Our customers build small routers, packaging machines and winders, and they keep asking for a 1 kW servo axis from one supplier. I want us to make the set: a 220 V AC servo motor and its drive. It needs 4 N m continuous up to 2500 rpm and 11.5 N m in bursts, and the shaft must take 390 N of belt pull at the middle of the key. It must run smoothly at a crawl and resolve at least 8,000 steps a turn. Loads are up to 6 kg cm², stopped from full speed every two seconds. The axes are horizontal, so nothing needs holding with the power off, and the machine's emergency stop cuts the mains.

The motor bolts to the usual 80 mm servo face: 70 h7 spigot 3 mm deep, four M6 on a 90 mm circle, 19 h6 shaft standing out 35 mm, 6 x 6 x 25 key. Keep it within 215 mm behind that face, 60 mm from the shaft's axis and 5 kg. It sees coolant splash and 40 °C air. Give it leads of at least half a metre, ending in the 4-pin and 15-pin sealed in-line connectors our customers' extension cables take. The drive hangs on two M5 screws 156 mm apart, in cabinet air of up to 45 °C, on one or three phases. With its own plugs in it may be 185 high, 190 deep and 100 wide, with 25 mm of free air beside it. Existing cables fix its sockets: 15-way and 44-way high-density D-sub, and RJ45. A fitter must be able to set it up without a laptop.

Plan on 20,000 sets a year at about 150 euros each to make. We have a normal motor works with machining, presswork, winding, painting and board assembly, and the usual outside suppliers for castings, forgings, profiles, sheet metal, plastics, rubber, gears, springs and electronic parts.

# The design

**Getting 4 N m into 215 mm**

4 N m at 2500 rpm is 4 x 262 rad/s = 1.05 kW. The 80 mm face sets the section, so length is what I can spend. I choose a stator 75 mm across with a 41 mm bore and a 90 mm stack. Rated torque then asks for 4 / 0.0205 = 195 N at the bore, over 11,600 mm², or 17 kPa. That suits surface magnets of neodymium. Ferrite is cheaper, but it has about a third of the remanence, so the stack would grow to some 270 mm and break the length limit alone.

I use twelve teeth with a coil on each, and eight poles. A distributed winding would need end turns of about 25 mm; mine stand 9 mm beyond the stack. The extra 16 mm at each end would take the motor from 191 to 223 mm. Each coil has 38 turns of 0.9 mm wire, laid in through a 2.6 mm slot mouth. One-piece laminations keep the bore round and need no joining of separate teeth. The price is slow winding and copper in only 42% of the bare slot. A ring-shaped board joins four coils in series per phase, in star.

I estimate 143 V between lines at 2500 rpm, or 82.6 V per phase. At 4.4 A that is 3 x 82.6 x 4.4 / 262 = 4.2 N m before losses. The wire carries 4.4 / 0.636 = 6.9 A/mm². With 1.3 ohm per hot phase the copper loses 3 x 4.4² x 1.3 = 75 W. Add about 32 W for iron and seal, and 0.8 K/W on a normal mounting plate, and the winding rises 86 K; class F allows 105.

For smooth running the rotor has two cores, the second turned by 7.5 degrees. Twelve slots and eight poles cog every 15 degrees, so half that step sets the halves against each other. The cores are sintered steel, because the field in them hardly changes and they need no laminating. Over the magnets goes a 0.2 mm glass-fibre band, which leaves an air gap of 0.55 mm.

**Belt pull, heat and coolant**

The 6204 in front and the 6202 behind have their middles 126 mm apart, and the belt pulls 34 mm ahead of the front one. That bearing carries 390 x 160 / 126 = 495 N and the rear one 105 N. With a catalogue capacity of about 12.7 kN, the front bearing's calculated life is over 100,000 h, so its grease ends first. The shaft bends at 13.3 N m / 785 mm³ = 17 MPa. Even tripled for the circlip's groove and the shoulder, that is about 50 MPa, where C45 endures some 250. Circlips fix the front bearing; the rear one floats against a wave washer, so heat can lengthen the shaft freely. At 11.5 N m the key presses on the hub with 1,210 N over 19 x 2.2 mm, or 29 MPa.

The housing is a 6063 extrusion, sawn and bored. A die-cast tube 136 mm long with 1 degree of draft would carry 2.4 mm of extra metal on the radius at one end, all to be bored away. Iron would turn 0.85 kg of housing parts into about 2.3 kg and the motor into 5.5 kg. The flange, rear shield, encoder cap and cable box are A380 die castings. At 20,000 a year their dies pay back, and only seats, joints and holes are machined.

The stack goes into the housing 0.071 to 0.191 mm tight. Heating the housing by 150 K opens it by 0.26 mm, so the stack drops in. Running hot, the housing outgrows the stack by 0.065 mm, which leaves almost nothing at the loosest fit, so retaining compound goes in as well. At the tightest the housing carries up to 0.191 / 75 x 69 GPa = 176 MPa on average, and more where its wall is thin. 6063-T6 can yield at 170, so the stress must be worked out before release and the fit's range narrowed if need be. O-rings seal the three round joints, a lip seal the shaft, and a gasket and a rubber block the leads.

The 15-way socket suits an incremental optical encoder: six signal pairs, two supply wires and a shield. With 2,500 lines it gives 10,000 counts. It is also cheaper than an absolute one.

The leads leave through a flat box on the motor's side, which with its screws reaches 55.5 mm from the axis, and carry their connectors at the far ends. Two toothed jaws inside the box anchor the sheaths.

**48 W in a drive 100 mm wide**

At rated current the power module loses 30 to 35 W and the rectifier 8 W. A stop frees 8 kg cm² x 262² / 2 = 27 J, counting about 2 kg cm² for the rotor. Four 470 µF capacitors take 18 J of it on 242 V mains, even when they are 20% under their rating. The other 9 J or so every two seconds is about 5 W in a braking resistor on the same sink. That makes 48 W. The sink sensor trips at 85 °C, and I want 5 K in hand at 45 °C, so 35 K is available.

In still air, eighteen channels between 13 mm fins have about 0.096 m² and pass about 0.36 W/K; radiation and the rear plate add perhaps 0.2. I need 48 / 35 = 1.4 W/K. That takes fins about 49 mm high and a drive 104 mm wide, which is too wide. So the fins stay at 13 mm, and an 80 mm fan blows into them over the module and the resistor. I estimate 0.69 K/W at worst, or 33 K, and a couple more for spreading in the 5 mm base. Over the fan's screws the drive is 88 mm wide. The fan runs on the insulated 5 V supply, since a hand can reach its wires.

One board for everything would need the control board's 91 mm added to the drive's depth, so I stack two. The power board lies 13 mm off the sink, with its hot devices screwed to the metal beneath it through access holes. The control board is 25 mm further out. The capacitors are 30 mm high, so they stand beside it, and its edge is cut back to 6.5 mm from the nearest. With three of them the drive would be 171.5 mm deep over its plugs; the fourth makes it 188. A small display board with five digits and five keys sits behind a hinged cover on the front.

A moulded tray insulates the power board from the sink, and the shell snaps onto it. The bezel snaps onto the shell. These are PC-ABS mouldings, which at this volume cost less than folded and screwed sheet and need no painting.

**Wires and the order of assembly**

The stator is wound, impregnated and lowered into the hot housing. The rotor is balanced and pressed into the flange with its bearing, and the two go in from the front. Then come the rear shield and the encoder. The leads' cores lie in loops 130 to 180 mm long round the encoder, so the cap can stand 80 mm off while the plugs and the earth lug are fitted. Four M4 screws later give access to the encoder.

In the drive, the sink is the base. Fan, tray, sensor, braking resistor, power board with its devices, and control board follow, then the shell from the side and the bezel from the front. A folded lead lets the bezel stand off while it is plugged in.

**Check against the brief**

- 4 N m at 2500 rpm in 40 °C air: to be tested. After iron and seal losses I calculate 4.0 N m at 4.4 A, with no margin in the current, and a rise of 86 K where 105 is allowed.
- 11.5 N m peak: I estimate 11.6 at 13.8 A. With so little margin it is to be tested.
- 390 N on the shaft: met, at about 50 MPa of 250. Mounting face, shaft and key: met in the brief's sizes and fits, but not yet in the room for the screws' heads. It takes socket-head screws and no washers, as the housing leaves only 5.1 mm beside each screw's axis. An M6 head fills 5.0 to 5.1 of that, so the corner reliefs must be cut deeper to allow for the extrusion's tolerance.
- Motor size: met, 191 of 215 mm long and at most 55.5 of 60 mm from the axis, at the cable box's screw heads.
- Motor mass: met, about 4.1 of 5 kg.
- Steps: met, 10,000 for the 8,000 asked. Smoothness: to be tested; I expect about 0.02 N m of cogging.
- Coolant splash: to be tested.
- Leads: met, 0.6 to 0.7 m against 0.5, with the connectors asked for.
- Drive size: met, 165 of 185 high, 188 of 190 deep with its own plugs and 88 of 100 wide. The fan needs 20 mm of the free air. Mounting, sockets and panel: met, with M5 holes 156 mm apart, all three sockets, and five digits and keys.
- 45 °C with a stop every two seconds: about 80 °C at the sensor against the 85 °C trip, to be tested.
- One or three phases: met on three, with 5 A in each line of a 15 A plug and less ripple than on one. On one phase the capacitors share about 9 A of ripple, and each is allowed 3.6 A at 60 °C and 1.7 A at 105 °C. If the heating allowed, which goes with the current's square, falls evenly between the two, three capacitors at 3 A each could stand only 78 °C, less than the sink's 85 °C trip. Four carry 9 / 4 = 2.3 A each and can stand about 94 °C. Full load on one phase in a hot cabinet is therefore to be tested, with the temperature measured beside them. So is the inrush resistor, which takes 110 J each time the four are charged.
- 150 euros: not costed; the parts must be priced from quotes before the dies are ordered. The castings, extrusions, mouldings, sintered cores and incremental encoder serve it.

Some weak spots stay open. If the fan fails, the drive trips. The inner resistor at its full 50 W would also trip it in warm air, so a load that drives the motor continuously needs an outer resistor on the mains plug. There is no safe-torque-off input; stopping safely relies on the machine's contactor. But that leaves 90 J in the four capacitors, and 27 J bring the axis to full speed. So the mains detector blocks the power module's gates through a timer of its own on the power board, 0.1 s after the mains has gone. Braking from full speed at 4 N m takes 8 kg cm² x 262 / 4 = 0.05 s, so there is time for it; a drive at fault can still push for that 0.1 s. At 11.5 N m it needs only 0.02 s to reach full speed, and the axis then coasts. I have yet to ask the buyer whether the machines can allow this; if not, the drive needs a safe-torque-off input.

design.py (build123d, millimetres) builds the pieces and their assembly, and ends with product, the parts list, where each made piece names the folder of its shop programs. Its other words: bodies: what moves as one, the first standing still; joins: how the copies of a body hold; joints: a tree, each at 0 in the pose drawn; holds_by: the pair that keeps a setting, or hand, or load; loose: taken away before the rest moves; stops: copies that meet at the end of a range; cables: drawn only; order: each copy with the way it comes from, and how far; show: about six seconds of the product at work; stands: false if it is held, hung or bolted down; mounted: what a wall, door or bench holds; yearly: how many are made in a year; spec: the ratings, loads, sizes and flows of such a product; drives: what moves each axis; tools: tool points with their payload; tolerances: datums, sizes and fits that matter, by piece. Part 1 of 3:

FILE: design.py
"""1 kW AC servo motor, 80 mm frame, with its 220 V drive."""

import math

from build123d import *


# ---- Motor. Its pieces have z along the shaft; the cable box is at -x. Limits are under and over the diameter as drawn.
FRAME = 80
FLANGE_T = 8
FLANGE_R = 6.5
MOUNT_PCD = 90  # 80-frame servo flange
MOUNT_D = 6.6
MOUNT_EDGE = 0.3
SPIGOT_D = 70  # h7
SPIGOT_LIMITS = [-0.01, 0.02]
SPIGOT_H = 3
TIE = (21.5, 35.5)  # one of the four M4 screws at each end of the housing
TIE_NOTCH_W = 8.4
TIE_NOTCH_DEPTH = 4.5
POCKET_R = (21.5, 31)
POCKET_DEPTH = 6
RIB_W = 6
STOCK = 0.5  # left on the castings for turning
CAST_DRAFT = 1.5
ROOT_R = 0.5  # at turned shoulders
SEAL = (20, 35, 7)  # DIN 3760
SEAL_TOP = 2.5
FRONT_BEARING = (20, 47, 14)  # 6204
FRONT_BEARING_Z = -7.5
REAR_BEARING = (15, 35, 11)  # 6202
REAR_BEARING_Z = -135
BORE_CLIP = (49.5, 1.85, 1.75)  # DIN 472: groove diameter, groove width, ring
SHAFT_CLIP = (19, 1.3, 1.2)  # DIN 471: groove diameter, groove width, ring
WAVE = (29, 34.6, 0.4, 1.7)  # bore, outside, sheet, working height
FRONT_BOSS_END = -26.5
REGISTER_L = 4
REGISTER_PLAY = 0.02
REGISTER_LIMITS = [-0.01, 0.02]  # h7
REGISTER_LANDS = (1, 3)  # gauged this far from the face, on each side of the O-ring
JOINT_CORD = 1  # O-rings between the housing and its two ends
JOINT_GROOVE = (1.3, 1.3, 0.78)  # from the face, width, depth under the bore

HOUSING_L = 136
HOUSING_RAW_BORE = 73
HOUSING_BORE = 74
HOUSING_LIMITS = [-0.021, 0.009]  # K7, the stator's seat too
RELIEF = (26, 30.4)  # the corners are cut away for the mounting bolts
GROOVE_W = 2.2
GROOVE_DEPTH = 1.5
GROOVES_TOP = (12.7, 17.3, 21.9)
GROOVES_SIDE = (17.3, 21.9)
FINE_GROOVE = (1.4, 0.7)
FINE_GROOVES_TOP = (8.1,)
FINE_GROOVES_RELIEF = (33.4, 36.6)
TIE_THREAD = 13
TIE_DRILL = 16

SHIELD_T = 8
SHIELD_Z = -FLANGE_T - HOUSING_L
SHIELD_WEB = 3.5
SHIELD_HOLE_D = 18
TIE_BORE = (7.5, 4.4)  # counterbore
CAP_PILOT = (68, 5.5)
O_RING = (65.6, 1.5)  # on its groove's floor
O_GROOVE = (1.6, 2.1)  # from the face, width
BOSS_CIRCLE_R = 26
BOSS_H = 3
TETHER_ANGLES = (90, 270)
EARTH_ANGLE = 150
PHASE_PLUG_ANGLE = 15
WIRE_HOLE = (-25.5, 8)  # x, diameter
GROMMET = (6, 9, 1)  # bore, flange diameter and thickness

CAP_Z = SHIELD_Z - SHIELD_T
CAP_L = 39
CAP_D = 74
CAP_WALL = 2.5
CAP_FLANGE_T = 3.5
CAP_SCREW = (-22.3, TIE[1])
PAD_X = -40.5
PAD_W = 37
PAD_WINDOW = (11, 17)  # along the motor, across
PAD_POCKETS = ((-10.4, 4), (-22, 6.6), (-34, 4.6))  # z, length
PAD_POCKET_DEPTH = 6.5
BOX = (26, 35, 12.5)  # along the motor, across, high
BOX_AT = -21  # from the cap's face
BOX_BEVEL = (5, 2.5)
BOX_ROOM = (22, 20.6, 10.5)
BOX_SCREWS = ((5.5, -7.5), (-13.7, 13.7))
BOX_SCREW_SEAT = 8.8
GASKET_T = 1
GASKET_SQUEEZE = 0.2
RAIL_W = 1.6  # the box stands on two rails, which set its gasket's squeeze
WINDOW_AT = -5.5  # from the box's middle
LEAD_D = 7
LEAD_HOLE_D = LEAD_D + 0.5
LEAD_PITCH = 11
LEAD_H = BOX_ROOM[2] / 2
CLAMP_T = 6
CLAMP_HOLE_D = LEAD_D - 0.8
CLAMP_X = BOX_ROOM[0] / 2 - 0.6 - CLAMP_T  # its rear face
JAW = (4.6, 19.2)  # along the leads, across
JAW_SEAT = (6.6, 5.6)  # diameter, and between the teeth
JAW_X = CLAMP_X - JAW[0] / 2 - 0.1

STATOR_D = 75
STATOR_BORE = 41
SHRINK_FIT = 0.09  # the housing outgrows the stack by 0.065 at full load
STATOR_LIMITS = [-0.01, 0.08]
SHEET_T = 0.5
SHEETS = 180
STACK_L = SHEETS * SHEET_T
STACK_Z = -37
TEETH = 12
TOOTH_W = 5.4
SLOT_SPAN = (22.4, 33.6)  # along a tooth
SLOT_MOUTH = 2.6
TIP_T = 0.9
PEG_R = 35
PEG_D = 2
RIM_GROOVE_R = 0.8
WELD_ANGLES = (60, 180, 300)
WELD_RECESS = 0.4  # the ridge between two grooves lies back, so that its bead clears the housing
LINER_T = 0.25
WEDGE = (0.5, 5.8, 22.6)  # thick, wide, from the axis
BOBBIN_T = 3  # the creepage from the end turns to the stack
BOBBIN_H = 9.5
LINER_L = STACK_L + 2 * BOBBIN_T
COIL_SPAN = (23.1, 33.25)
COIL_GAP = LINER_T + 0.04  # two coils fill a slot, with only the separator between them
TURNS = 38  # 24 mm2 of copper in a coil side of 45; 42% of the bare slot
WIRE_D = 0.9  # 0.96 over its enamel
TAIL_HOLE_D = 1.2
COIL_TAILS = (25.6, 29.6)
PHASE_BOARD = (45, 72)
PHASE_PADS = ((26, 160), (26, 188), (26, 200))  # radius and angle of U, V and W
BOARD_T = 1.6

POLES = 8
CORE_D = 32.5
CORE_BORE = 21
CORE_L = STACK_L / 2
CORE_RIB = (1.5, 0.7)
MAGNET_T = (3.5, 2.2)  # in the middle, at the edges
SKEW = 7.5
BAND_T = 0.2
RING_D = 38
RING_T = 4
RING_EDGE = 0.5
PRESS = 0.05
CORE_SEAT_LIMITS = [-0.009, 0.004]  # u6, in bores of H7

SHAFT_D = 19  # h6
NOSE_LIMITS = [-0.003, 0.01]
SHAFT_OUT = 35
COLLAR_D = 26
JOURNAL_OVER = 0.005  # k5
JOURNAL_LIMITS = ([-0.003, 0.006], [-0.004, 0.004])  # front, rear
KEY = (6, 6, 25)  # DIN 6885 A
KEY_Z = 19.5
KEYWAY_W = KEY[0] - 0.03  # P9
KEYWAY_DEPTH = 3.5
KEY_ANGLE = -55
NOSE_THREAD = (5, 12, 16)  # M5: thread and drill depth
NECK_D = 12
STUB = (9, -154, -166)  # diameter, shoulder, end
STUB_THREAD = (3, 8, 10.5)
ENCODER = (37, 26.5)
TETHER_T = 0.4
SLEEVE_L = 31.5
SLEEVE_WALL = 1.1
SLEEVE_BORE = 19.35  # at its mouth; the draft closes it on the shaft
MOTOR_LABEL = (41, 30, -62.5)
LABEL_T = 0.2
PLUG_D = 25
PLUG_L = 64

# ---- Drive. x runs from the rear to the front face at 0, y from the label to the fins, z up.
DRIVE_AT = (20.5, 86.5, 0)
DRIVE_TURN = -3
DRIVE_H = 165
DRIVE_L = 171.5
DRIVE_W = 68
PLATE_T = 5.5
REAR = PLATE_T - DRIVE_L
SINK_Y = 50
SINK_T = 5
SINK_FRONT = -17.2
FINS = 18
FIN_PITCH = 8.25
FIN_T = (2, 1.4)  # root, tip
HANG = (5.5, 5, 4.5)  # holes for M5: diameter, from the side, from the ends
EARTH_POCKET = (-62, -38, 14)
EARTH_SCREWS = ((-56, 7), (-44, 7))

WALL = 2
EDGE_R = 2
MOULD_DRAFT = 0.6
INSIDE_R = WALL / 2
SHUT_OFF = 3.5  # degrees, where steel shuts on steel
SEAM = -17
SCOOP_R = 15.5  # leaves 11.8 across for an M5 washer, ISO 7089
SCOOP_AXIS = (-1, DRIVE_H + 3)  # y, z
SCOOP_X = (-138.5, -101.5)  # where it starts to run out, and its tip
VENTS = 24
VENT_PITCH = 5.8
VENT_W = 3
VENT_X = -160.8
VENT_Y = (15.5, 20.5, 37)
SHORT_VENTS = 7
HOOK_X = (-103.5, -28)
HOOK_WINDOW = (9, 39, 42)
TABS = ((REAR, -156, 58), (-114, -98, 52.5), (-39, -23, 52.5))
TAB_T = 2.2
TAB_PLAY = 0.3
CATCH_X = (-22.5, -20)
CATCH_Z = (30.5, 119.5)
CATCH_Y = 29.5
CATCH_W = 11.5
BARB = 0.6
HOOK_BARB = 0.8
TEXTURE = (50, 5.4, 2.8, 0.4)  # angle, pitch, width, depth
DRIVE_LABEL = (61, 91, -56.3, 107.5)

BEZEL_W = 51.5
PANEL_X = -5.5
FLAP_Z = 132
FLAP_T = 1.6
FLAP_LIP = 3
FLAP_PIVOT = (-7, DRIVE_H - 3.5)
FLAP_PIN_D = 2.4
FLAP_OPEN = 97
FLAP_PINCH = 0.25  # each ear is sprung so far, and holds the cover by friction
NAIL = (32, 13)  # y, width
NAIL_SCOOP = 2  # into the bezel
NAIL_LIP = 0.8  # proud of the cover
DSUB_Y = 16.7
DSUB_FLANGE_X = -5
DSUB_WELL = (8, 25.4, 30, 126.5, 3.5)
DSUB_SMALL = (109, 25, 15)  # z, posts (IEC 60807-3 shell E), ways
DSUB_LONG = (59, 47.04, 44)  # shell B
RJ45 = (18.7, 13.4, 15.9, 15.5)  # deep, high, wide, z; IEC 60603-7
POWER_PITCH = 7.62
MAINS_WAYS = (6, 35.5)  # ways, z
MOTOR_WAYS = (4, 98.5)
HEADER = (12, 8.6, 20.3, 1)  # deep, high, length beyond the outer pins, x of its face
PLUG = (15.5, 12.6)  # stands out, high
DISPLAY = (38, 10.2, 6.3, 153.8)  # five digits, 0.28 inch
KEY_Z_PANEL = 138.6
KEY_PITCH = 8
KEY_D = 4.6
SWITCH_H = 2.5  # PTS810
SWITCH_GAP = 0.25
PANEL_BOSSES = ((6.6, 145.8), (BEZEL_W - 6.6, 145.8))
DISPLAY_X = -12
DISPLAY_BOARD = (3.8, BEZEL_W - 3.8, 134.2, DRIVE_H - 5)

TRAY_T = 1.5
TRAY_RIBS = (-107, -100, -36, -25.5)  # a pair behind each hook; the power board holds the tray down by these
TRAY_RIB = (1.3, 12.5, 12)  # thick, long, middle from the end
HOOK_W = 7.6  # at its tip
SHORT_POST = 13
LONG_POST = 25
POWER_Y = SINK_Y - SHORT_POST  # the power board's face toward the sink
CONTROL_Y = POWER_Y - BOARD_T - LONG_POST  # the control board's face toward the sink


def between_fins(k):
    return SINK_FRONT - FIN_T[0] / 2 - (k + 0.5) * FIN_PITCH


STACK_POSTS = [(between_fins(1), 8.5), (between_fins(1), 71), (between_fins(1), 140), (between_fins(8), 8.5), (between_fins(8), 140)]
REAR_POSTS = [(between_fins(16), 8.5), (between_fins(13), DRIVE_H - 8.5)]
BRAKE_NOTCH = (-147.5, 50, 55)  # for the resistor's wires: x of its end, z from and to
SENSOR_NOTCH = (-95, -91, 157)  # for the sensor's lead: x from and to, z of its end
POWER_BOARD = [(-161.5, 4), (-3, 4), (-3, 124), (-24, 124, 1), (-24, DRIVE_H - 4), (-161.5, DRIVE_H - 4)]
CONTROL_BOARD = [(-93.5, 4), (-2.6, 4), (-2.6, 26), (-6, 26, 1), (-6, 128), (-24, 128, 1), (-24, 155), (-93.5, 155)]
CAN_BAY = (-85.5, 43, 82)  # keeps the control board 6.4 from the second capacitor: x of its end, z from and to
MODULE_AT = (between_fins(6), 93)
MODULE = (22, 44.4, 5.4, 39.4, 25.2)  # SDIP-25L: wide, long, thick, between its screws, between its rows
MODULE_H = 11.7  # from its cooling face to the tips of its legs
PEDESTAL = (20, 48, 4)
POWER_LEGS = (-20.7, -16, -11.3, -6.6, -0.1, 6.4, 11.1, 15.8, 20.5)
SIGNAL_LEGS = [20.75 - 2.35 * k - 1.25 * sum(k >= gap for gap in (2, 5, 7, 10, 12)) for k in range(16)]  # wider gaps beside the high-side pairs
BRIDGE_AT = (between_fins(6), 28)
BRIDGE = (25, 35, 5.5, -48.2)  # long, wide, thick, x of its legs
BRIDGE_PITCH = 7.5
CHOPPER_AT = (between_fins(3), 54.5)
CHOPPER = (26.5, 15.5, 5.5, -26.5)  # TO-3PF: long, wide, thick, x of its legs
CHOPPER_PITCH = 5.45
CHOPPER_OFFSET = 3.25  # from its screw to its body's middle
RESISTOR_AT = (between_fins(11), 92)
RESISTOR = (20, 76, 7, 86)  # wide, long, thick, between its screws
SENSOR_AT = (between_fins(6), 122)
SENSOR_PLUG_AT = (sum(SENSOR_NOTCH[:2]) / 2, 150)
SENSOR_PLUG = (5.9, 4.5, 8)
STRAP_AT = (between_fins(0), 77)
STRAP = (9, 0.8, 7.5)  # wide, thick, from its screw to the back of its upright
STRAP_PINS = (1.3, 3.5, 3.3)  # wide, pitch, long
ACCESS_D = 7
STRAP_ACCESS_D = 9.5
CAPACITORS = ((-127.5, 31.5), (-109.5, 62.5), (-143.5, 93.5), (-117.5, 118.5))
CAPACITOR = (35, 30)
FUSES = [(-35, BRIDGE_AT[1] + 9 * k) for k in (1, 0, -1)]  # 10 from the serial socket, 4.5 from the nearest standoff
FUSE = (15.4, 5.35, 5.35)
VARISTORS = [(-58, BRIDGE_AT[1] + BRIDGE_PITCH * k) for k in (1, 0, -1)]
VARISTOR = (12, 4.5, 14.5)  # across, thick, high
INRUSH_AT = (-87.3, 38.5)
INRUSH = (38, 9, 9)
RELAY_AT = (-93, 25)
RELAY = (29, 12.7, 15.7)
GATE_SUPPLY_AT = (-72.5, 56.5)
GATE_SUPPLY = (37, 24, 15)
GATE_TIMER_AT = (-91, 96)
GATE_TIMER = (6, 9.9, 1.75)  # SO-16, over its legs
LOGIC_SUPPLY_AT = (-148.5, 135)
LOGIC_SUPPLY = (25.4, 45.7, 21.5)
TRANSDUCERS = ((-49.5, 121), (-34.5, 121))
TRANSDUCER = (12, 23, 12)
STACKER_AT = (-58.5, 143)
STACKER_COLUMNS = 12
RIBBON_AT = (-38, 150)
RIBBON_PLUG = (13.9, 4.5, 8)
RIBBON_LOOP = (-84, 158)  # x of the panel lead's fold, z of its way back
PANEL_PLUG = (5, 16, 8.6)
PANEL_PLUG_Z = 139.5
BRAKE_PLUG_AT = (-153.5, 63)
BRAKE_PLUG = (11.8, 8.5, 16.5)
BRAKE_PITCH = 7.92

FAN_AT = (between_fins(8.5), 102)  # it blows into the fins over module and resistor
FAN = (80, 15, 3.5)  # square, deep, corner radius
FAN_HOLES = (71.5, 4.3)  # 80 mm fan frame: apart, diameter
FAN_DUCT_D = 76.4
FAN_HUB_D = 35
FAN_STRUT = (3.8, 2.4)  # wide, deep
FAN_BLADES = 7
FAN_WIRE_D = 1
FAN_SEAT = (1, FAN[0] + 0.6)  # deep in the fins' tips, long; the two whole fins beside it flank the fan
FAN_Y = DRIVE_W - FAN_SEAT[0]
GUARD_T = 3
GUARD_RINGS = (6, 1.6)  # pitch, width
GUARD_LUG = (1.2, 10, 2)  # thick, wide, long
FAN_LEAD_WELL = (12, 0.5)  # through the middle fin, for the grommet: diameter, depth in the base
FAN_LEAD_AT = (FAN_AT[0], FAN_AT[1] + (FAN[0] + FAN_LEAD_WELL[0]) / 2)
FAN_LEAD_Y = SINK_Y + SINK_T - FAN_LEAD_WELL[1]
FAN_PLUG_AT = (sum(TRAY_RIBS[:2]) / 2, SENSOR_PLUG_AT[1])
FAN_PLUG = (3.5, 4.5, 5.6)

MOTOR = Plane((0, 0, FRAME / 2), x_dir=(0, 1, 0), z_dir=(1, 0, 0)).location
DRIVE = Pos(*DRIVE_AT) * Rot(0, 0, DRIVE_TURN)
FLIP = Rot(180, 0, 0)
BASE = (Align.CENTER, Align.CENTER, Align.MIN)
HANGING = (Align.CENTER, Align.CENTER, Align.MAX)
SIDE = Plane.XZ  # sketches in x and z; its normal is -y


def polar(r, angle):
    return r * math.cos(math.radians(angle)), r * math.sin(math.radians(angle))


def turned_by(point, angle):
    c, s = polar(1, angle)
    return point[0] * c - point[1] * s, point[0] * s + point[1] * c


def pinwheel(point):
    return [turned_by(point, 90 * k) for k in range(4)]


def lean(depth, angle):
    return depth * math.tan(math.radians(angle))


def corners(points):
    """Each corner of a polygon as its point or, where a third number rounds it, as the start, middle and end of that arc."""
    for before, (x, y, *radius), after in zip([points[-1], *points], points, [*points[1:], points[0]]):
        here = Vector(x, y)
        if not radius:
            yield (here,)
            continue
        back, ahead = (Vector(before[:2]) - here).normalized(), (Vector(after[:2]) - here).normalized()
        half = math.acos(back.dot(ahead)) / 2
        leg = radius[0] / math.tan(half)
        yield here + back * leg, here + (back + ahead).normalized() * radius[0] * (1 / math.sin(half) - 1), here + ahead * leg


def outline(points, plane=Plane.XY):
    """A sketch of that polygon."""
    ends = list(corners(points))
    edges = [Edge.make_three_point_arc(*end) for end in ends if len(end) > 1]
    edges += [Edge.make_line(a[-1], b[0]) for a, b in zip(ends, [*ends[1:], ends[0]]) if (a[-1] - b[0]).length > 1e-6]
    with BuildSketch(plane) as sketch:
        add(Face(Wire(edges)))
    return sketch.sketch


def half_section(points):
    return outline(points, Plane.XZ)


def ring_section(inner, outer, z0, z1, edge):
    """A ring's section with all four edges chamfered."""
    return half_section([(inner + edge, z0), (outer - edge, z0), (outer, z0 + edge), (outer, z1 - edge), (outer - edge, z1), (inner + edge, z1), (inner, z1 - edge), (inner, z0 + edge)])


def block(x0, x1, y0, y1, z0, z1):
    return Solid.make_box(abs(x1 - x0), abs(y1 - y0), abs(z1 - z0), Plane((min(x0, x1), min(y0, y1), min(z0, z1))))


def relieved_square(size, r=0.8):
    half, (wall, foot) = size / 2, RELIEF
    corner = [(half, wall), (foot, wall), (wall, foot), (wall, half)]
    return [(*turned_by(p, 90 * k), r) for k in range(4) for p in corner]


# ================================================================ Motor: castings and housing


def joint_groove(bore, face, way):
    """The O-ring's groove in a register: the radius of its floor, and z of its two flanks."""
    start, width, depth = JOINT_GROOVE
    return bore / 2 - depth, face + way * start, face + way * (start + width)


def groove_section(floor, z0, z1):
    return half_section([(floor, z0), (floor + 2, z0), (floor + 2, z1), (floor, z1)])


FRONT_GROOVE, REAR_GROOVE = joint_groove(HOUSING_BORE, -FLANGE_T, -1), joint_groove(STATOR_D, 0, 1)
CAP_GROOVE = (O_RING[0] / 2, -SHIELD_T - O_GROOVE[0], -SHIELD_T - sum(O_GROOVE))


def flange_casting():
    back, boss_r = -FLANGE_T - STOCK, FRONT_BEARING[1] / 2
    register_r, register_end = HOUSING_BORE / 2 + STOCK, -FLANGE_T - REGISTER_L
    with BuildPart() as casting:
        with BuildSketch(Plane.XY.offset(back)):
            RectangleRounded(FRAME, FRAME, FLANGE_R)
        extrude(amount=FLANGE_T + 2 * STOCK, taper=CAST_DRAFT)
        # spigot in front, register and bearing boss behind
        revolve(half_section([(0, 0), (SPIGOT_D / 2 + 0.6, 0), (SPIGOT_D / 2 + 0.4, SPIGOT_H), (0, SPIGOT_H)]), Axis.Z)
        revolve(half_section([(0, back), (register_r + 0.1, back), (register_r - 0.1, register_end), (0, register_end)]), Axis.Z)
        revolve(half_section([(boss_r + 4.5, -6.5, 1.5), (34, -6.5, 1.5), (34.5, register_end), (boss_r + 4.3, register_end)]), Axis.Z, mode=Mode.SUBTRACT)
        revolve(half_section([(0, register_end), (boss_r + 4.3, register_end), (boss_r + 3.8, FRONT_BOSS_END), (0, FRONT_BOSS_END)]), Axis.Z)
        # four pockets between diagonal ribs, stepped over the bearing
        with BuildSketch(Plane.XY.offset(SPIGOT_H)) as pockets:
            Circle(POCKET_R[1])
            Circle(POCKET_R[0], mode=Mode.SUBTRACT)
            for angle in (45, 135):
                Rectangle(FRAME, RIB_W, rotation=angle, mode=Mode.SUBTRACT)
            fillet(pockets.vertices(), 1.6)
        extrude(amount=-POCKET_DEPTH, taper=5, mode=Mode.SUBTRACT)
        revolve(half_section([(19, -4), (26.4, -4), (26, 0, 1.2), (19, 0)]), Axis.Z)
        # notches for the screw heads
        with BuildSketch(Plane.XY.offset(STOCK)):
            for k, (x, y) in enumerate(pinwheel((TIE[0], TIE[1] + 5))):
                with Locations((x, y)):
                    SlotCenterToCenter(10, TIE_NOTCH_W, rotation=90 + 90 * k)
        extrude(amount=-TIE_NOTCH_DEPTH - STOCK, taper=4, mode=Mode.SUBTRACT)
        # cored seats
        seal_r, floor = SEAL[1] / 2 - STOCK, SEAL_TOP - SEAL[2] + STOCK
        revolve(half_section([(0, SPIGOT_H), (seal_r + 0.2, SPIGOT_H), (seal_r - 0.2, floor), (15.2, floor), (15, FRONT_BEARING_Z + 1 - STOCK), (20, FRONT_BEARING_Z + 1 - STOCK),
                              (20.1, FRONT_BEARING_Z - STOCK), (boss_r - 1, FRONT_BEARING_Z - STOCK), (boss_r - 0.25, FRONT_BOSS_END), (0, FRONT_BOSS_END)]), Axis.Z, mode=Mode.SUBTRACT)
    return casting.part


def flange_profiles():
    """The turned lines of the flange as (radius, z), each from the free end inward."""
    spigot, register, end = SPIGOT_D / 2 - 0.01, (HOUSING_BORE - REGISTER_PLAY) / 2, -FLANGE_T - REGISTER_L
    seat, seal, floor = FRONT_BEARING[1] / 2, SEAL[1] / 2, SEAL_TOP - SEAL[2]
    return {
        "spigot": [(spigot - 0.4, SPIGOT_H), (spigot, SPIGOT_H - 0.4), (spigot, 0, ROOT_R), (56, 0)],
        "seal": [(seal + 0.4, SPIGOT_H), (seal, SPIGOT_H - 1), (seal, floor, ROOT_R), (14.5, floor)],
        "register": [(register - 0.5, end), (register, end + 0.5), (register, -FLANGE_T, ROOT_R), (56, -FLANGE_T)],
        "bearing": [(seat + 0.5, FRONT_BOSS_END), (seat, FRONT_BOSS_END + 0.5), (seat, FRONT_BEARING_Z, ROOT_R), (20.5, FRONT_BEARING_Z), (20.5, FRONT_BEARING_Z + 1, ROOT_R), (15.5, FRONT_BEARING_Z + 1), (15.5, floor + 1)],
    }


def make_flange():
    lines, clip_z = flange_profiles(), FRONT_BEARING_Z - FRONT_BEARING[2]
    with BuildPart() as flange:
        add(flange_casting())
        for name, z in (("spigot", SPIGOT_H), ("register", -FLANGE_T - REGISTER_L)):
            revolve(half_section([*lines[name], (56, z)]), Axis.Z, mode=Mode.SUBTRACT)
        for name in ("seal", "bearing"):
            revolve(half_section([*lines[name], (0, lines[name][-1][1]), (0, lines[name][0][1])]), Axis.Z, mode=Mode.SUBTRACT)
        revolve(groove_section(*FRONT_GROOVE), Axis.Z, mode=Mode.SUBTRACT)
        with Locations((0, 0, clip_z)):
            Cylinder(BORE_CLIP[0] / 2, BORE_CLIP[1], align=HANGING, mode=Mode.SUBTRACT)
        with PolarLocations(MOUNT_PCD / 2, 4, 45):
            CounterSinkHole(MOUNT_D / 2, MOUNT_D / 2 + MOUNT_EDGE, counter_sink_angle=90)
        with Locations(*pinwheel(TIE)):
            Hole(2.25)
    return flange.part


def housing_outline():
    """The extruded outside, counter-clockwise, as (x, y, radius)."""
    half, (wall, foot), r = FRAME / 2, RELIEF, 0.4

    def face(grooves):
        cuts = sorted((s * at, w, d) for at, w, d in grooves for s in (-1, 1))
        return [p for at, w, d in cuts for p in ((half, at - w / 2), (half - d, at - w / 2 + 0.2), (half - d, at + w / 2 - 0.2), (half, at + w / 2))]

    w, d = FINE_GROOVE
    ledge = [p for at in sorted(FINE_GROOVES_RELIEF, reverse=True) for p in ((at + w / 2, wall), (at + w / 2 - 0.2, wall - d), (at - w / 2 + 0.2, wall - d), (at - w / 2, wall))]
    corner = [(half, wall), *ledge, (foot, wall)]
    corner += [(y, x) for x, y in reversed(corner)]
    side = face([(at, GROOVE_W, GROOVE_DEPTH) for at in GROOVES_SIDE])
    top = face([(at, GROOVE_W, GROOVE_DEPTH) for at in GROOVES_TOP] + [(at, w, d) for at in FINE_GROOVES_TOP])
    return [(*turned_by(p, 90 * k), r) for k in range(4) for p in (top if k % 2 else side) + corner]


def housing_bore():
    seat, bore, shoulder = STATOR_D / 2, HOUSING_BORE / 2, STACK_Z + FLANGE_T
    return [(seat + 0.6, -HOUSING_L), (seat, -HOUSING_L + 0.6), (seat, shoulder), (bore, shoulder), (bore, -0.6), (bore + 0.6, 0)]


def make_housing():
    with BuildPart() as housing:
        extrude(outline(housing_outline()), amount=-HOUSING_L)
        revolve(half_section([*housing_bore(), (0, 0), (0, -HOUSING_L)]), Axis.Z, mode=Mode.SUBTRACT)
        for z, align in ((0, HANGING), (-HOUSING_L, BASE)):
            with Locations(*[(x, y, z) for x, y in pinwheel(TIE)]):
                Cylinder(2, TIE_THREAD, align=align, mode=Mode.SUBTRACT)
                Cylinder(1.65, TIE_DRILL, align=align, mode=Mode.SUBTRACT)
    return housing.part


SHIELD_BOSSES = [polar(BOSS_CIRCLE_R, a) for a in (*TETHER_ANGLES, EARTH_ANGLE, PHASE_PLUG_ANGLE)]
SHIELD_BOSS_END = REAR_BEARING_Z - SHIELD_Z + 0.5
WAVE_SEAT = REAR_BEARING_Z - SHIELD_Z - REAR_BEARING[2] - WAVE[3]


def shield_casting():
    back, web = -SHIELD_T - STOCK, SHIELD_WEB - SHIELD_T
    register_r, pilot_r, pilot_end, seat_r = STATOR_D / 2 + STOCK, CAP_PILOT[0] / 2 + STOCK, -SHIELD_T - CAP_PILOT[1], REAR_BEARING[1] / 2
    with BuildPart() as casting:
        extrude(outline(relieved_square(FRAME), Plane.XY.offset(back)), amount=SHIELD_T + 2 * STOCK, taper=CAST_DRAFT)
        # register and bearing boss toward the stator
        revolve(half_section([(0, 0), (register_r + 0.1, 0), (register_r - 0.1, REGISTER_L), (0, REGISTER_L)]), Axis.Z)
        revolve(half_section([(seat_r + 3.8, REGISTER_L), (seat_r + 4.2, web, 1.5), (34, web, 1.5), (34.6, REGISTER_L)]), Axis.Z, mode=Mode.SUBTRACT)
        revolve(half_section([(0, REGISTER_L), (seat_r + 3.8, REGISTER_L), (seat_r + 3.5, SHIELD_BOSS_END), (0, SHIELD_BOSS_END)]), Axis.Z)
        # pilot for the cap, and bosses for the encoder's tether, the earth lug and the phase socket
        revolve(half_section([(0, back), (pilot_r + 0.1, back), (pilot_r - 0.1, pilot_end), (0, pilot_end)]), Axis.Z)
        revolve(half_section([(0, -SHIELD_T), (30.4, -SHIELD_T, 0.8), (30.9, pilot_end), (0, pilot_end)]), Axis.Z, mode=Mode.SUBTRACT)
        with Locations(*[(x, y, -SHIELD_T) for x, y in SHIELD_BOSSES]):
            Cone(3.2, 3.5, BOSS_H + STOCK, align=HANGING)
        revolve(half_section([(0, SHIELD_BOSS_END), (seat_r - 0.25, SHIELD_BOSS_END), (seat_r - 0.8, WAVE_SEAT + STOCK), (13.5, WAVE_SEAT + STOCK), (13.3, WAVE_SEAT - 0.8),
                              (SHIELD_HOLE_D / 2 + 0.3, WAVE_SEAT - 0.8), (SHIELD_HOLE_D / 2, -SHIELD_T), (0, -SHIELD_T)]), Axis.Z, mode=Mode.SUBTRACT)
    return casting.part


def shield_profiles():
    register, seat = (STATOR_D - REGISTER_PLAY) / 2, REAR_BEARING[1] / 2 + 0.01
    pilot, end = CAP_PILOT[0] / 2 - 0.03, -SHIELD_T - CAP_PILOT[1]
    return {
        "register": [(register - 0.5, REGISTER_L), (register, REGISTER_L - 0.5), (register, 0, ROOT_R), (50, 0)],
        "bearing": [(seat + 0.5, SHIELD_BOSS_END), (seat, SHIELD_BOSS_END - 0.5), (seat, WAVE_SEAT, 0.3), (12.5, WAVE_SEAT)],
        "pilot": [(pilot - 0.5, end), (pilot, end + 0.9), (pilot, -SHIELD_T, ROOT_R), (50, -SHIELD_T)],
    }


def make_shield():
    lines = shield_profiles()
    with BuildPart() as shield:
        add(shield_casting())
        for name in ("register", "pilot"):
            revolve(half_section([*lines[name], (50, lines[name][0][1])]), Axis.Z, mode=Mode.SUBTRACT)
        revolve(half_section([*lines["bearing"], (12.5, SHIELD_BOSS_END)]), Axis.Z, mode=Mode.SUBTRACT)
        for groove in (REAR_GROOVE, CAP_GROOVE):
            revolve(groove_section(*groove), Axis.Z, mode=Mode.SUBTRACT)
        with Locations(*[(x, y, -SHIELD_T) for x, y in pinwheel(TIE)]):
            Cylinder(TIE_BORE[0] / 2, TIE_BORE[1], align=BASE, mode=Mode.SUBTRACT)
            Hole(2.25)
        with Locations(*pinwheel(CAP_SCREW)):
            Hole(2)
        with Locations(*[(x, y, -SHIELD_T - BOSS_H) for x, y in SHIELD_BOSSES]):  # spot-faced, and left bare of paint
            Cylinder(TIE_BORE[0] / 2, 2 * STOCK, align=HANGING, mode=Mode.SUBTRACT)
            Hole(1.5)
        with Locations((WIRE_HOLE[0], 0)):
            Hole(WIRE_HOLE[1] / 2)
    return shield.part


def cap_room():
    bore_r, floor = CAP_PILOT[0] / 2 - STOCK, CAP_WALL - CAP_L
    with BuildPart() as room:
        revolve(half_section([(0, STOCK), (bore_r + 0.2, STOCK), (bore_r - 0.9, floor, 1.5), (0, floor)]), Axis.Z)
    return room.part


def cap_casting():
    end_r, slim = CAP_D / 2 - lean(CAP_L, 1), lean(CAP_L, 1)
    with BuildPart() as casting:
        extrude(outline(relieved_square(FRAME - 1), Plane.XY.offset(STOCK)), amount=-CAP_FLANGE_T - STOCK, taper=2)
        revolve(half_section([(0, 0), (CAP_D / 2, 0), (end_r, -CAP_L, 1.5), (0, -CAP_L)]), Axis.Z)
        # the pad for the cable box
        extrude(outline([(-PAD_W / 2, STOCK), (PAD_W / 2, STOCK), (PAD_W / 2 - slim, -CAP_L), (slim - PAD_W / 2, -CAP_L)], Plane.YZ.offset(PAD_X)), amount=14)
        add(cap_room(), mode=Mode.SUBTRACT)
        with BuildSketch(Plane.YZ.offset(PAD_X)):
            with Locations((0, BOX_AT + WINDOW_AT)):
                RectangleRounded(PAD_WINDOW[1], PAD_WINDOW[0], 2.5)
        extrude(amount=11, taper=3, mode=Mode.SUBTRACT)
        with BuildSketch(Plane.YZ.offset(PAD_X)):  # its thick corners are cored out between the screws
            for z, length in PAD_POCKETS:
                with Locations(*[(y, z) for y in BOX_SCREWS[1]]):
                    RectangleRounded(4.6, length, 1.5)
        extrude(amount=PAD_POCKET_DEPTH, taper=4, mode=Mode.SUBTRACT)
    return casting.part


def cap_bore():
    r, depth = CAP_PILOT[0] / 2, CAP_PILOT[1] + 0.8
    return [(r + 0.6, 0), (r, -1.2), (r, -depth), (r - 1, -depth - 1)]


def box_screws():
    return [(along, across) for along in BOX_SCREWS[0] for across in BOX_SCREWS[1]]


PAD_THREAD = (5.5, 7.5)  # thread and drill depth


def make_cap():
    with BuildPart() as cap:
        add(cap_casting())
        Box(2 * FRAME, 2 * FRAME, 2, align=BASE, mode=Mode.SUBTRACT)
        revolve(half_section([*cap_bore(), (0, cap_bore()[-1][1]), (0, 0)]), Axis.Z, mode=Mode.SUBTRACT)
        with Locations(*pinwheel(CAP_SCREW)):
            Hole(2.25)
        with Locations(*[Plane.YZ.offset(PAD_X).location * Pos(across, BOX_AT + along) for along, across in box_screws()]):
            Cylinder(1.5, PAD_THREAD[0], align=BASE, mode=Mode.SUBTRACT)
            Cylinder(1.25, PAD_THREAD[1], align=BASE, mode=Mode.SUBTRACT)
    return cap.part


def box_room():
    with BuildPart() as room:
        for length, width, x in ((BOX_ROOM[0] - 3, BOX_ROOM[1] - 2, -1.5), (CLAMP_T + JAW[0] + 1.6, BOX_ROOM[1], CLAMP_X + (CLAMP_T - JAW[0] - 0.4) / 2)):  # the wider part holds clamp and jaws
            with BuildSketch():
                with Locations((x, 0)):
                    RectangleRounded(length, width, 1)
            extrude(amount=BOX_ROOM[2], taper=3)
    return room.part


def box_casting():
    """x runs forward along the motor, z away from it."""
    (length, width, high), (across, down) = BOX, BOX_BEVEL
    shoulder = width / 2 - lean(high - down, CAST_DRAFT)
    with BuildPart() as casting:
        with BuildSketch():
            RectangleRounded(length, width, 1)
        extrude(amount=high, taper=CAST_DRAFT)
        for side in (-1, 1):
            extrude(outline([(side * (shoulder + across), high - 2 * down), (side * (shoulder - across), high), (side * width, high)], Plane.YZ), amount=length, both=True, mode=Mode.SUBTRACT)
        with Locations((0, (width - RAIL_W) / 2), (0, (RAIL_W - width) / 2)):
            Box(length - 2, RAIL_W, GASKET_T - GASKET_SQUEEZE, align=HANGING)
        add(box_room(), mode=Mode.SUBTRACT)
        with BuildSketch(Plane.XY.offset(high)):  # the screw heads' recesses run out at the sides
            with Locations(*[(x, y + math.copysign(3, y)) for x, y in box_screws()]):
                SlotCenterToCenter(6, 6.3, rotation=90)
        extrude(amount=BOX_SCREW_SEAT - high, taper=4, mode=Mode.SUBTRACT)
    return casting.part


def make_box():
    with BuildPart() as box:
        add(box_casting())
        with Locations(*box_screws()):
            Hole(1.7)
        with Locations(*[Plane.YZ.offset(BOX[0] / 2).location * Pos(side * LEAD_PITCH / 2, LEAD_H) for side in (-1, 1)]):
            Cylinder(LEAD_HOLE_D / 2, 4, align=HANGING, mode=Mode.SUBTRACT)
    return box.part


def gasket_outline():
    with BuildSketch() as sketch:
        RectangleRounded(BOX[0], BOX[1] - 2 * RAIL_W - 0.6, 1)
        with Locations((WINDOW_AT, 0)):
            RectangleRounded(*PAD_WINDOW, 2.5, mode=Mode.SUBTRACT)
        for x, y in box_screws():
            with Locations((x, y + math.copysign(3, y))):
                SlotCenterToCenter(6, 3.4, rotation=90, mode=Mode.SUBTRACT)
    return sketch.sketch


def make_gasket():
    with BuildPart() as gasket:
        extrude(gasket_outline(), amount=GASKET_T)
    return gasket.part


def make_clamp():
    """Rubber block that seals both leads inside the box."""
    half, high = BOX_ROOM[1] / 2, BOX_ROOM[2] + 0.3
    with BuildPart() as clamp:
        extrude(outline([(-half, 0, 0.5), (half, 0, 0.5), (half - lean(high, 3), high, 0.5), (lean(high, 3) - half, high, 0.5)]), amount=CLAMP_T)
        with Locations((-LEAD_PITCH / 2, LEAD_H), (LEAD_PITCH / 2, LEAD_H)):
            Hole(CLAMP_HOLE_D / 2)
    return clamp.part


def make_jaw():
    """One of two toothed jaws, which the box's screws draw shut on both sheaths; they meet at z = 0."""
    (length, width), (seat, teeth) = JAW, JAW_SEAT
    with BuildPart() as jaw:
        with BuildSketch():
            RectangleRounded(length, width, 0.6)
        extrude(amount=LEAD_H, taper=1)
        for y in (-LEAD_PITCH / 2, LEAD_PITCH / 2):
            line = [(-length, 0), (-length, seat / 2), (-0.8, seat / 2), (-0.3, teeth / 2), (0.3, teeth / 2), (0.8, seat / 2), (length, seat / 2), (length, 0)]
            revolve(outline([(x, y + r) for x, r in line]), Axis((0, y, 0), (1, 0, 0)), mode=Mode.SUBTRACT)
    return jaw.part


# ================================================================ Motor: stator


def slot_outline(inset=0.0, mouth=True):
    """One slot, lying about the x axis; without its mouth it runs from one tooth's tip to the next."""
    half = 180 / TEETH
    low, high = [turned_by(p, -half) for p in ((SLOT_SPAN[0] + inset / 2, TOOTH_W / 2 + inset), (SLOT_SPAN[1] - inset, TOOTH_W / 2 + inset))]
    side = [(STATOR_BORE / 2 - 1, -SLOT_MOUTH / 2)] * mouth + [(STATOR_BORE / 2 + TIP_T + 1.1 * inset, -SLOT_MOUTH / 2), low, high]
    return [*side, ((SLOT_SPAN[1] - inset) / math.cos(math.radians(half)), 0), *[(x, -y) for x, y in reversed(side)]]


def slots(inset=0.0):
    return [[turned_by(p, (k + 0.5) * 360 / TEETH) for p in slot_outline(inset)] for k in range(TEETH)]


RIM_GROOVES = [polar(STATOR_D / 2, angle + side) for angle in WELD_ANGLES for side in (-2.5, 2.5)]


def lamination_outline():
    with BuildSketch() as sketch:
        Circle((STATOR_D + SHRINK_FIT) / 2)
        Circle(STATOR_BORE / 2, mode=Mode.SUBTRACT)
        for slot in slots():
            Polygon(*slot, align=None, mode=Mode.SUBTRACT)
        with Locations(*RIM_GROOVES):
            Circle(RIM_GROOVE_R, mode=Mode.SUBTRACT)
        with PolarLocations(STATOR_D / 2, len(WELD_ANGLES), WELD_ANGLES[0]):
            Rectangle(2 * WELD_RECESS, 4 * RIM_GROOVE_R, mode=Mode.SUBTRACT)
        with PolarLocations(PEG_R, 3):
            Circle(PEG_D / 2 + 0.1, mode=Mode.SUBTRACT)
    return sketch.sketch


def make_lamination():
    with BuildPart() as lamination:
        extrude(lamination_outline(), amount=SHEET_T)
    return lamination.part


def make_liner():
    with BuildPart() as liner:
        extrude(outline(slot_outline(0.03, False) + slot_outline(0.03 + LINER_T, False)[::-1]), amount=LINER_L)
    return liner.part


def make_wedge():
    """Shuts the slot over the liner's lips: 3 of creepage from the coils to the teeth's tips."""
    thick, wide, r = WEDGE
    with BuildPart() as wedge:
        with Locations((r + thick / 2, 0)):
            Box(thick, wide, LINER_L, align=BASE)
    return wedge.part


def make_separator():
    """Paper between the two phases of a slot."""
    foot = WEDGE[2] + WEDGE[0]
    with BuildPart() as separator:
        with Locations((foot, 0)):
            Box(SLOT_SPAN[1] + 0.8 - foot, LINER_T, LINER_L, align=(Align.MIN, Align.CENTER, Align.MIN))
    return separator.part


def make_bobbin():
    wall_r = SLOT_SPAN[1] + 1.4
    with BuildPart() as bobbin:
        with BuildSketch():
            Circle(HOUSING_BORE / 2 - 0.4)
            Circle(STATOR_BORE / 2 + 0.4, mode=Mode.SUBTRACT)
            for slot in slots():
                Polygon(*slot, align=None, mode=Mode.SUBTRACT)
        extrude(amount=BOBBIN_T)
        revolve(half_section([(wall_r, BOBBIN_T), (wall_r + 1.3, BOBBIN_T), (wall_r + 1.2, BOBBIN_H), (wall_r + 0.1, BOBBIN_H)]), Axis.Z)
        with PolarLocations(PEG_R, 3):
            Cone(PEG_D / 2 - 0.15, PEG_D / 2, 2.5, align=HANGING)
    return bobbin.part


def make_coil():
    """The winding of one tooth, laid in turn by turn through the slots' mouths and pressed back; its tails reach through the phase board."""
    inner, reach = TOOTH_W / 2 + LINER_T + 0.05, STACK_L / 2 + BOBBIN_T
    with BuildPart() as coil:
        for u in COIL_SPAN:
            build = u * math.tan(math.pi / TEETH) - COIL_GAP / 2 / math.cos(math.pi / TEETH) - inner
            with BuildSketch(Plane.YZ.offset(u)):
                RectangleRounded(2 * (inner + build), 2 * (reach + build), build)
        loft(ruled=True)
        Box(STATOR_D, 2 * inner, 2 * reach, mode=Mode.SUBTRACT)
        with Locations(*[(u, 0, -reach - 1) for u in COIL_TAILS]):
            Cylinder(WIRE_D / 2, BOBBIN_H - BOBBIN_T + BOARD_T - 0.2, align=HANGING)
    return coil.part


def make_phase_board():
    with BuildPart() as board:
        with BuildSketch():
            Circle(PHASE_BOARD[1] / 2)
            Circle(PHASE_BOARD[0] / 2, mode=Mode.SUBTRACT)
            for u in COIL_TAILS:
                with PolarLocations(u, TEETH):
                    Circle(TAIL_HOLE_D / 2, mode=Mode.SUBTRACT)
        extrude(amount=BOARD_T)
    return board.part


# ================================================================ Motor: rotor

RING_Z = STACK_Z + RING_T  # the collar's rear face
CORE_SEAT_END = STACK_Z - STACK_L - RING_T - 1


def shaft_profiles(stock=0.0):
    """The front and the rear of the shaft as (radius, z), each from its end to the collar; stock stands on what is ground."""
    nose, front, rear = SHAFT_D / 2 - 0.005 + stock, (FRONT_BEARING[0] + JOURNAL_OVER) / 2 + stock, (REAR_BEARING[0] + JOURNAL_OVER) / 2 + stock
    seat, stub, neck, collar = (CORE_BORE + PRESS) / 2 + stock, STUB[0] / 2 - 0.01, NECK_D / 2, COLLAR_D / 2
    shoulder, journal_end = FRONT_BEARING_Z - FRONT_BEARING[2], REAR_BEARING_Z - REAR_BEARING[2] - 1
    return (
        [(nose - 1, SHAFT_OUT), (nose, SHAFT_OUT - 1), (nose, SPIGOT_H + 1.5), (front, SPIGOT_H), (front, shoulder, ROOT_R), (collar - 0.5, shoulder), (collar, shoulder - 0.5), (collar, RING_Z + 0.5)],
        [(stub - 0.5, STUB[2]), (stub, STUB[2] + 0.5), (stub, STUB[1], ROOT_R), (neck, STUB[1]), (neck, journal_end, ROOT_R), (rear - 0.5, journal_end), (rear, journal_end + 0.9), (rear, REAR_BEARING_Z, ROOT_R),
         (seat - 0.8, REAR_BEARING_Z), (seat, CORE_SEAT_END), (seat, RING_Z, ROOT_R), (collar - 0.5, RING_Z), (collar, RING_Z + 0.5)],
    )


def make_shaft():
    front, rear = shaft_profiles()
    with BuildPart() as shaft:
        revolve(half_section([(0, SHAFT_OUT), *front, *rear[-2::-1], (0, STUB[2])]), Axis.Z)
        with Locations((0, 0, FRONT_BEARING_Z)):
            Cylinder(COLLAR_D / 2, SHAFT_CLIP[1], align=BASE, mode=Mode.SUBTRACT)
            Cylinder(SHAFT_CLIP[0] / 2, SHAFT_CLIP[1], align=BASE)
        with BuildSketch(Plane.YZ.offset(SHAFT_D / 2 - KEYWAY_DEPTH)):
            with Locations((0, KEY_Z)):
                SlotOverall(KEY[2], KEYWAY_W, rotation=90)
        extrude(amount=KEY[1], mode=Mode.SUBTRACT)
        # a tapped centre hole at each end
        for (d, thread, drill), z, way, core in ((NOSE_THREAD, SHAFT_OUT, -1, 4.2), (STUB_THREAD, STUB[2], 1, 2.5)):
            bore = [(0, 0), (d / 2 + 0.6, 0), (d / 2, 1), (d / 2, thread), (core / 2, thread), (core / 2, drill), (0, drill + 0.3 * core)]
            revolve(half_section([(r, z + way * depth) for r, depth in bore]), Axis.Z, mode=Mode.SUBTRACT)
    return shaft.part

def core_outline(bore):
    with BuildSketch() as sketch:
        Circle(CORE_D / 2)
        with PolarLocations(CORE_D / 2, POLES, 180 / POLES):
            RectangleRounded(2 * CORE_RIB[1], CORE_RIB[0], 0.3)
        Circle(bore / 2, mode=Mode.SUBTRACT)
    return sketch.sketch


def make_core():
    with BuildPart() as core:
        extrude(core_outline(CORE_BORE), amount=CORE_L)
        chamfer(core.edges().filter_by(GeomType.CIRCLE).filter_by(lambda e: abs(e.radius - CORE_BORE / 2) < 1e-6), 0.5)
    return core.part


def make_magnet():
    seat = CORE_D / 2 + 0.03
    half = 180 / POLES - math.degrees((CORE_RIB[0] / 2 + 0.1) / seat)
    with BuildPart() as magnet:
        with BuildSketch():
            with BuildLine():
                ThreePointArc(polar(seat, -half), (seat, 0), polar(seat, half))
                ThreePointArc(polar(seat + MAGNET_T[1], -half), (CORE_D / 2 + MAGNET_T[0], 0), polar(seat + MAGNET_T[1], half))
                for side in (-half, half):
                    Line(polar(seat, side), polar(seat + MAGNET_T[1], side))
            make_face()
        extrude(amount=CORE_L)
    return magnet.part


def make_band():
    with BuildPart() as band:
        Cylinder(CORE_D / 2 + MAGNET_T[0] + BAND_T, STACK_L, align=BASE)
        Hole(CORE_D / 2 + MAGNET_T[0])
    return band.part


def make_balance_ring():
    with BuildPart() as ring:
        revolve(ring_section(CORE_BORE / 2, RING_D / 2, 0, RING_T, RING_EDGE), Axis.Z)
    return ring.part


def sleeve_body(wall):
    """The sleeve's outside, or with no wall its bore; the mouth is at z = 0."""
    with BuildPart() as body:
        with BuildSketch() as mouth:
            Circle(SLEEVE_BORE / 2 + wall)
            Rectangle(SHAFT_D / 2 + KEY[1] - KEYWAY_DEPTH + 0.5 + wall, KEY[0] + 1 + 2 * wall, align=(Align.MIN, Align.CENTER))
            fillet(mouth.vertices().group_by(Axis.X)[-1], 0.6 + wall)
        extrude(amount=SLEEVE_L - SLEEVE_WALL + wall, taper=MOULD_DRAFT)
        if wall:
            chamfer(body.faces().sort_by(Axis.Z)[-1].edges(), 0.5)
    return body.part


def make_sleeve():
    with BuildPart() as sleeve:
        add(sleeve_body(SLEEVE_WALL))
        add(sleeve_body(0), mode=Mode.SUBTRACT)
    return sleeve.part


def label(size):
    with BuildPart() as sticker:
        with BuildSketch():
            RectangleRounded(size[0], size[1], 2)
        extrude(amount=LABEL_T)
    return sticker.part


def make_motor_label():
    return label(MOTOR_LABEL)


def make_drive_label():
    return label(DRIVE_LABEL)


# ================================================================ Motor: bought parts


def bearing_ring(sizes, split, outer):
    bore, outside, width = sizes
    with BuildPart() as ring:
        revolve(ring_section(*((split / 2 + 0.3, outside / 2) if outer else (bore / 2, split / 2)), 0, width, 0.6), Axis.Z)
        with Locations((0, 0, width / 2)):  # the row of balls, and its track
            Torus(split / 2, 1.5 + 0.03 * outer, mode=Mode.SUBTRACT if outer else Mode.ADD)
    return ring.part


def make_seal():
    r, h, w = SEAL[0] / 2, (SEAL[1] - SEAL[0]) / 2, SEAL[2]
    case = [(0.93, 0), (1, 0.1), (1, 0.9), (0.93, 1), (0.76, 1), (0.72, 0.95), (0.72, 0.28)]
    lip = [(0.3, 0.28), (0.25, 0.42), (0.3, 0.56), (0.3, 0.76), (0.36, 0.8), (0.36, 0.88), (0.3, 0.95), (0.23, 0.95), (0, 0.72), (0.205, 0.28), (0.22, 0)]
    with BuildPart() as seal:
        revolve(half_section([(r + a * h, b * w) for a, b in case] + [(r + a * w, b * w) for a, b in lip]), Axis.Z)
        with Locations((0, 0, 0.66 * w)):
            Torus(r + 0.34 * w, 0.07 * w)  # garter spring
    return seal.part


def make_wave_washer():
    bore, outside, sheet, high = WAVE
    wave = (high - sheet) / 2
    rims = [Edge.make_spline([(*polar(d / 2, a), wave + polar(wave, 3 * a)[0]) for a in range(0, 360, 10)], periodic=True) for d in (bore, outside)]
    with BuildPart() as washer:
        extrude(Face.make_surface_from_curves(*rims), amount=sheet, dir=(0, 0, 1))
    return washer.part


def make_bore_clip():
    outer, width, gap = BORE_CLIP[0] / 2, 4.4, 7.3
    with BuildPart() as clip:
        with BuildSketch():
            Circle(outer)
            with Locations((0, -0.2 * width)):
                Circle(outer - 0.8 * width, mode=Mode.SUBTRACT)
            with Locations((-6.2, -20.6), (6.2, -20.6)):
                Circle(3.1)
                Circle(1.25, mode=Mode.SUBTRACT)
            Rectangle(gap, 2 * outer, align=(Align.CENTER, Align.MAX), mode=Mode.SUBTRACT)
        extrude(amount=BORE_CLIP[2])
    return clip.part


def make_shaft_clip():
    inner, width, gap = SHAFT_CLIP[0] / 2, 2.6, 3.6
    with BuildPart() as clip:
        with BuildSketch():
            with Locations((0, 0.2 * width)):
                Circle(inner + 0.8 * width)
            with Locations((-3.8, -10.9), (3.8, -10.9)):
                Circle(2)
                Circle(0.9, mode=Mode.SUBTRACT)
            Circle(inner, mode=Mode.SUBTRACT)
            Rectangle(gap, 3 * inner, align=(Align.CENTER, Align.MAX), mode=Mode.SUBTRACT)
        extrude(amount=SHAFT_CLIP[2])
    return clip.part


def make_key():
    with BuildPart() as key:
        with BuildSketch():
            SlotOverall(KEY[2], KEY[0])
        extrude(amount=KEY[1])
        chamfer(key.faces().sort_by(Axis.Z)[0].edges() + key.faces().sort_by(Axis.Z)[-1].edges(), 0.3)
    return key.part


def o_ring(groove, cord):
    """As it lies stretched on its groove's floor."""
    with BuildPart() as ring:
        Torus(groove[0] + cord / 2, cord / 2)
    return ring.part


def make_grommet():
    bore, flange, r = GROMMET[0] / 2, GROMMET[1] / 2, WIRE_HOLE[1] / 2 + 0.05
    with BuildPart() as grommet:
        revolve(half_section([(bore, -GROMMET[2], 0.4), (flange, -GROMMET[2], 0.4), (flange, 0), (r, 0), (r, SHIELD_WEB), (r - 0.5, SHIELD_WEB + 1), (bore, SHIELD_WEB + 1, 0.3)]), Axis.Z)
    return grommet.part


HUB_R = 7
HUB_BOLT_SEAT = -22
ENCODER_SOCKET = Rot(0, 0, 240) * Pos(21.5, 0, -20.5)  # its mouth, which faces +y
TETHER_Z = CAP_Z - BOSS_H - STUB[1]


def make_encoder_hub():
    depth, bore = STUB[2] - STUB[1] - 1, STUB[0] / 2
    with BuildPart() as hub:
        revolve(half_section([(bore + 0.5, 0), (HUB_R, 0), (HUB_R, -ENCODER[1]), (3.2, -ENCODER[1]), (3.2, HUB_BOLT_SEAT), (1.7, HUB_BOLT_SEAT), (1.7, depth), (bore, depth), (bore, -0.5)]), Axis.Z)
    return hub.part


def make_encoder_body():
    r, front = ENCODER[0] / 2, 22 - ENCODER[1]
    with BuildPart() as body:
        revolve(half_section([(HUB_R + 0.05, front), (r, front), (r, -14), (r - 0.5, -14), (r - 0.5, -ENCODER[1], 1), (HUB_R + 0.05, -ENCODER[1])]), Axis.Z)
        # spring tether: two ears on short legs
        with BuildSketch(Plane.XY.offset(TETHER_Z)):
            SlotCenterToCenter(2 * BOSS_CIRCLE_R, 8, rotation=TETHER_ANGLES[0])
            Circle(r - 1)
            Circle(r - 5, mode=Mode.SUBTRACT)
            with Locations(*[polar(BOSS_CIRCLE_R, a) for a in TETHER_ANGLES]):
                Circle(1.7, mode=Mode.SUBTRACT)
        extrude(amount=-TETHER_T)
        with Locations((-(r - 3), 0, TETHER_Z - TETHER_T), (r - 3, 0, TETHER_Z - TETHER_T)):
            Cylinder(1.8, TETHER_Z - TETHER_T - front, align=HANGING)
        add(ENCODER_SOCKET * block(-5, 2.5, -5, 0, -5.5, 5.5))  # keyed socket for the lead
        add(ENCODER_SOCKET * block(-1.7, 1.7, -4, 0, -4.7, 4.7), mode=Mode.SUBTRACT)
    return body.part


def wire_plug(wide, high, long, nose):
    """Its nose points to -y from the socket's mouth."""
    with BuildPart() as plug:
        Box(wide, long, high, align=(Align.CENTER, Align.MIN, Align.CENTER))
        Box(wide - 1.58, nose, high - 1.58, align=(Align.CENTER, Align.MAX, Align.CENTER))
        chamfer(plug.faces().sort_by(Axis.Y)[0].edges(), 0.4)
    return plug.part


ENCODER_PLUG = (5, 11, 4, 3.8)  # wide, high, long, nose
PHASE_PLUG = (7, 8, 11, 6.8)
PHASE_MOUTH = Pos(-2, -3.5, -8.3)  # from the boss's top
PHASE_SOCKET_L = 10
PHASE_FOOT_T = 1.5


def make_phase_socket():
    """Its foot is screwed to the shield before the plug covers the screw."""
    (wide, high, _, nose), (x, y, z) = PHASE_PLUG, PHASE_MOUTH.position
    with BuildPart() as socket:
        add(PHASE_MOUTH * block(-wide / 2, wide / 2, -PHASE_SOCKET_L, 0, -high / 2, high / 2))
        add(block(x - wide / 2, x + wide / 2, y - 3, y, 0, z))
        add(block(x - wide / 2, 3.2, y - 3, 3.2, 0, -PHASE_FOOT_T))
        add(PHASE_MOUTH * block(0.8 - wide / 2, wide / 2 - 0.8, -nose - 0.2, 0, 0.8 - high / 2, high / 2 - 0.8), mode=Mode.SUBTRACT)
        Hole(1.6)
    return socket.part


LUG_T = 0.8
LUG_L = 14


def make_lug():
    with BuildPart() as lug:
        with BuildSketch():
            Circle(2.9)
            Rectangle(LUG_L - 6, 3.4, align=(Align.MIN, Align.CENTER))
            Circle(1.6, mode=Mode.SUBTRACT)
        extrude(amount=LUG_T)
        with Locations(Pos(LUG_L - 4, 0, 1.8) * Rot(0, 90, 0)):
            Cylinder(1.8, 8)
    return lug.part


def lead_connector(pins, pin_d):
    """In-line receptacle: z runs from the threaded mouth to the gland."""
    r = PLUG_D / 2
    thread = [p for k in range(7) for p in ((r - 1.6, 0.6 + 1.5 * k), (r - 0.9, 1.35 + 1.5 * k))]
    with BuildPart() as connector:
        revolve(half_section([(0, 13), (r - 3, 13), (r - 3, 0), (r - 1.6, 0), *thread, (r - 1.6, 11.1), (r - 0.8, 11.1), (r - 0.8, 14), (r - 0.2, 14), (r - 0.2, 17.5), (r, 17.5), (r, 30, 40), (r - 2.6, 42),
                              (8.4, 42), (8.4, 57), (9.6, 57), (9.6, PLUG_L, 4.5), (LEAD_D / 2 + 0.1, PLUG_L), (LEAD_D / 2 + 0.1, PLUG_L - 10), (0, PLUG_L - 10)]), Axis.Z)
        for z, high in ((42, 3.5), (47, 10)):  # the gland's hexagon and its nut
            with BuildSketch(Plane.XY.offset(z)):
                RegularPolygon(9.7, 6, major_radius=False)
                Circle(10.9, mode=Mode.INTERSECT)
                Circle(6, mode=Mode.SUBTRACT)
            extrude(amount=high)
        with Locations((0, 0, 15.75)):
            with PolarLocations(r - 0.2, 30):
                Box(0.8, 1, 3.5, mode=Mode.SUBTRACT)  # knurl
        for radius, count in pins:
            with Locations((0, 0, 13)):
                with PolarLocations(radius, count):
                    Cylinder(pin_d / 2, 9, align=HANGING)
        add(block(r - 4, r - 2.5, -1, 1, 1, 13))  # key
    return connector.part


# ================================================================ Drive: heat sink and mouldings


def sink_outline():
    root = SINK_Y + SINK_T
    points = [(-DRIVE_L, 0, 0.5), (REAR, 0, 0.5), (REAR, SINK_Y, 0.5), (SINK_FRONT, SINK_Y, 0.5)]
    for k in range(FINS):
        x = between_fins(k - 0.5)
        fin = [(x + FIN_T[0] / 2, root, 0.8), (x + FIN_T[1] / 2, DRIVE_W, 0.6), (x - FIN_T[1] / 2, DRIVE_W, 0.6), (x - FIN_T[0] / 2, root, 0.8)]
        points += fin if k else [(SINK_FRONT, DRIVE_W, 0.6), (SINK_FRONT - FIN_T[1], DRIVE_W, 0.6), fin[-1]]
    return points + [(REAR, root, 0.8), (REAR, DRIVE_W, 0.5), (-DRIVE_L, DRIVE_W, 0.5)]


def pair(centre, span):
    return [(centre[0], centre[1] + side * span / 2) for side in (-1, 1)]


MODULE_SCREWS = pair(MODULE_AT, MODULE[3])
RESISTOR_SCREWS = pair(RESISTOR_AT, RESISTOR[3])
FAN_SCREWS = [place for side in (-1, 1) for place in pair((FAN_AT[0] + side * FAN_HOLES[0] / 2, FAN_AT[1]), FAN_HOLES[0])]
SINK_TAPS = [*STACK_POSTS, *REAR_POSTS, *MODULE_SCREWS, BRIDGE_AT, CHOPPER_AT, SENSOR_AT, *RESISTOR_SCREWS, *FAN_SCREWS]
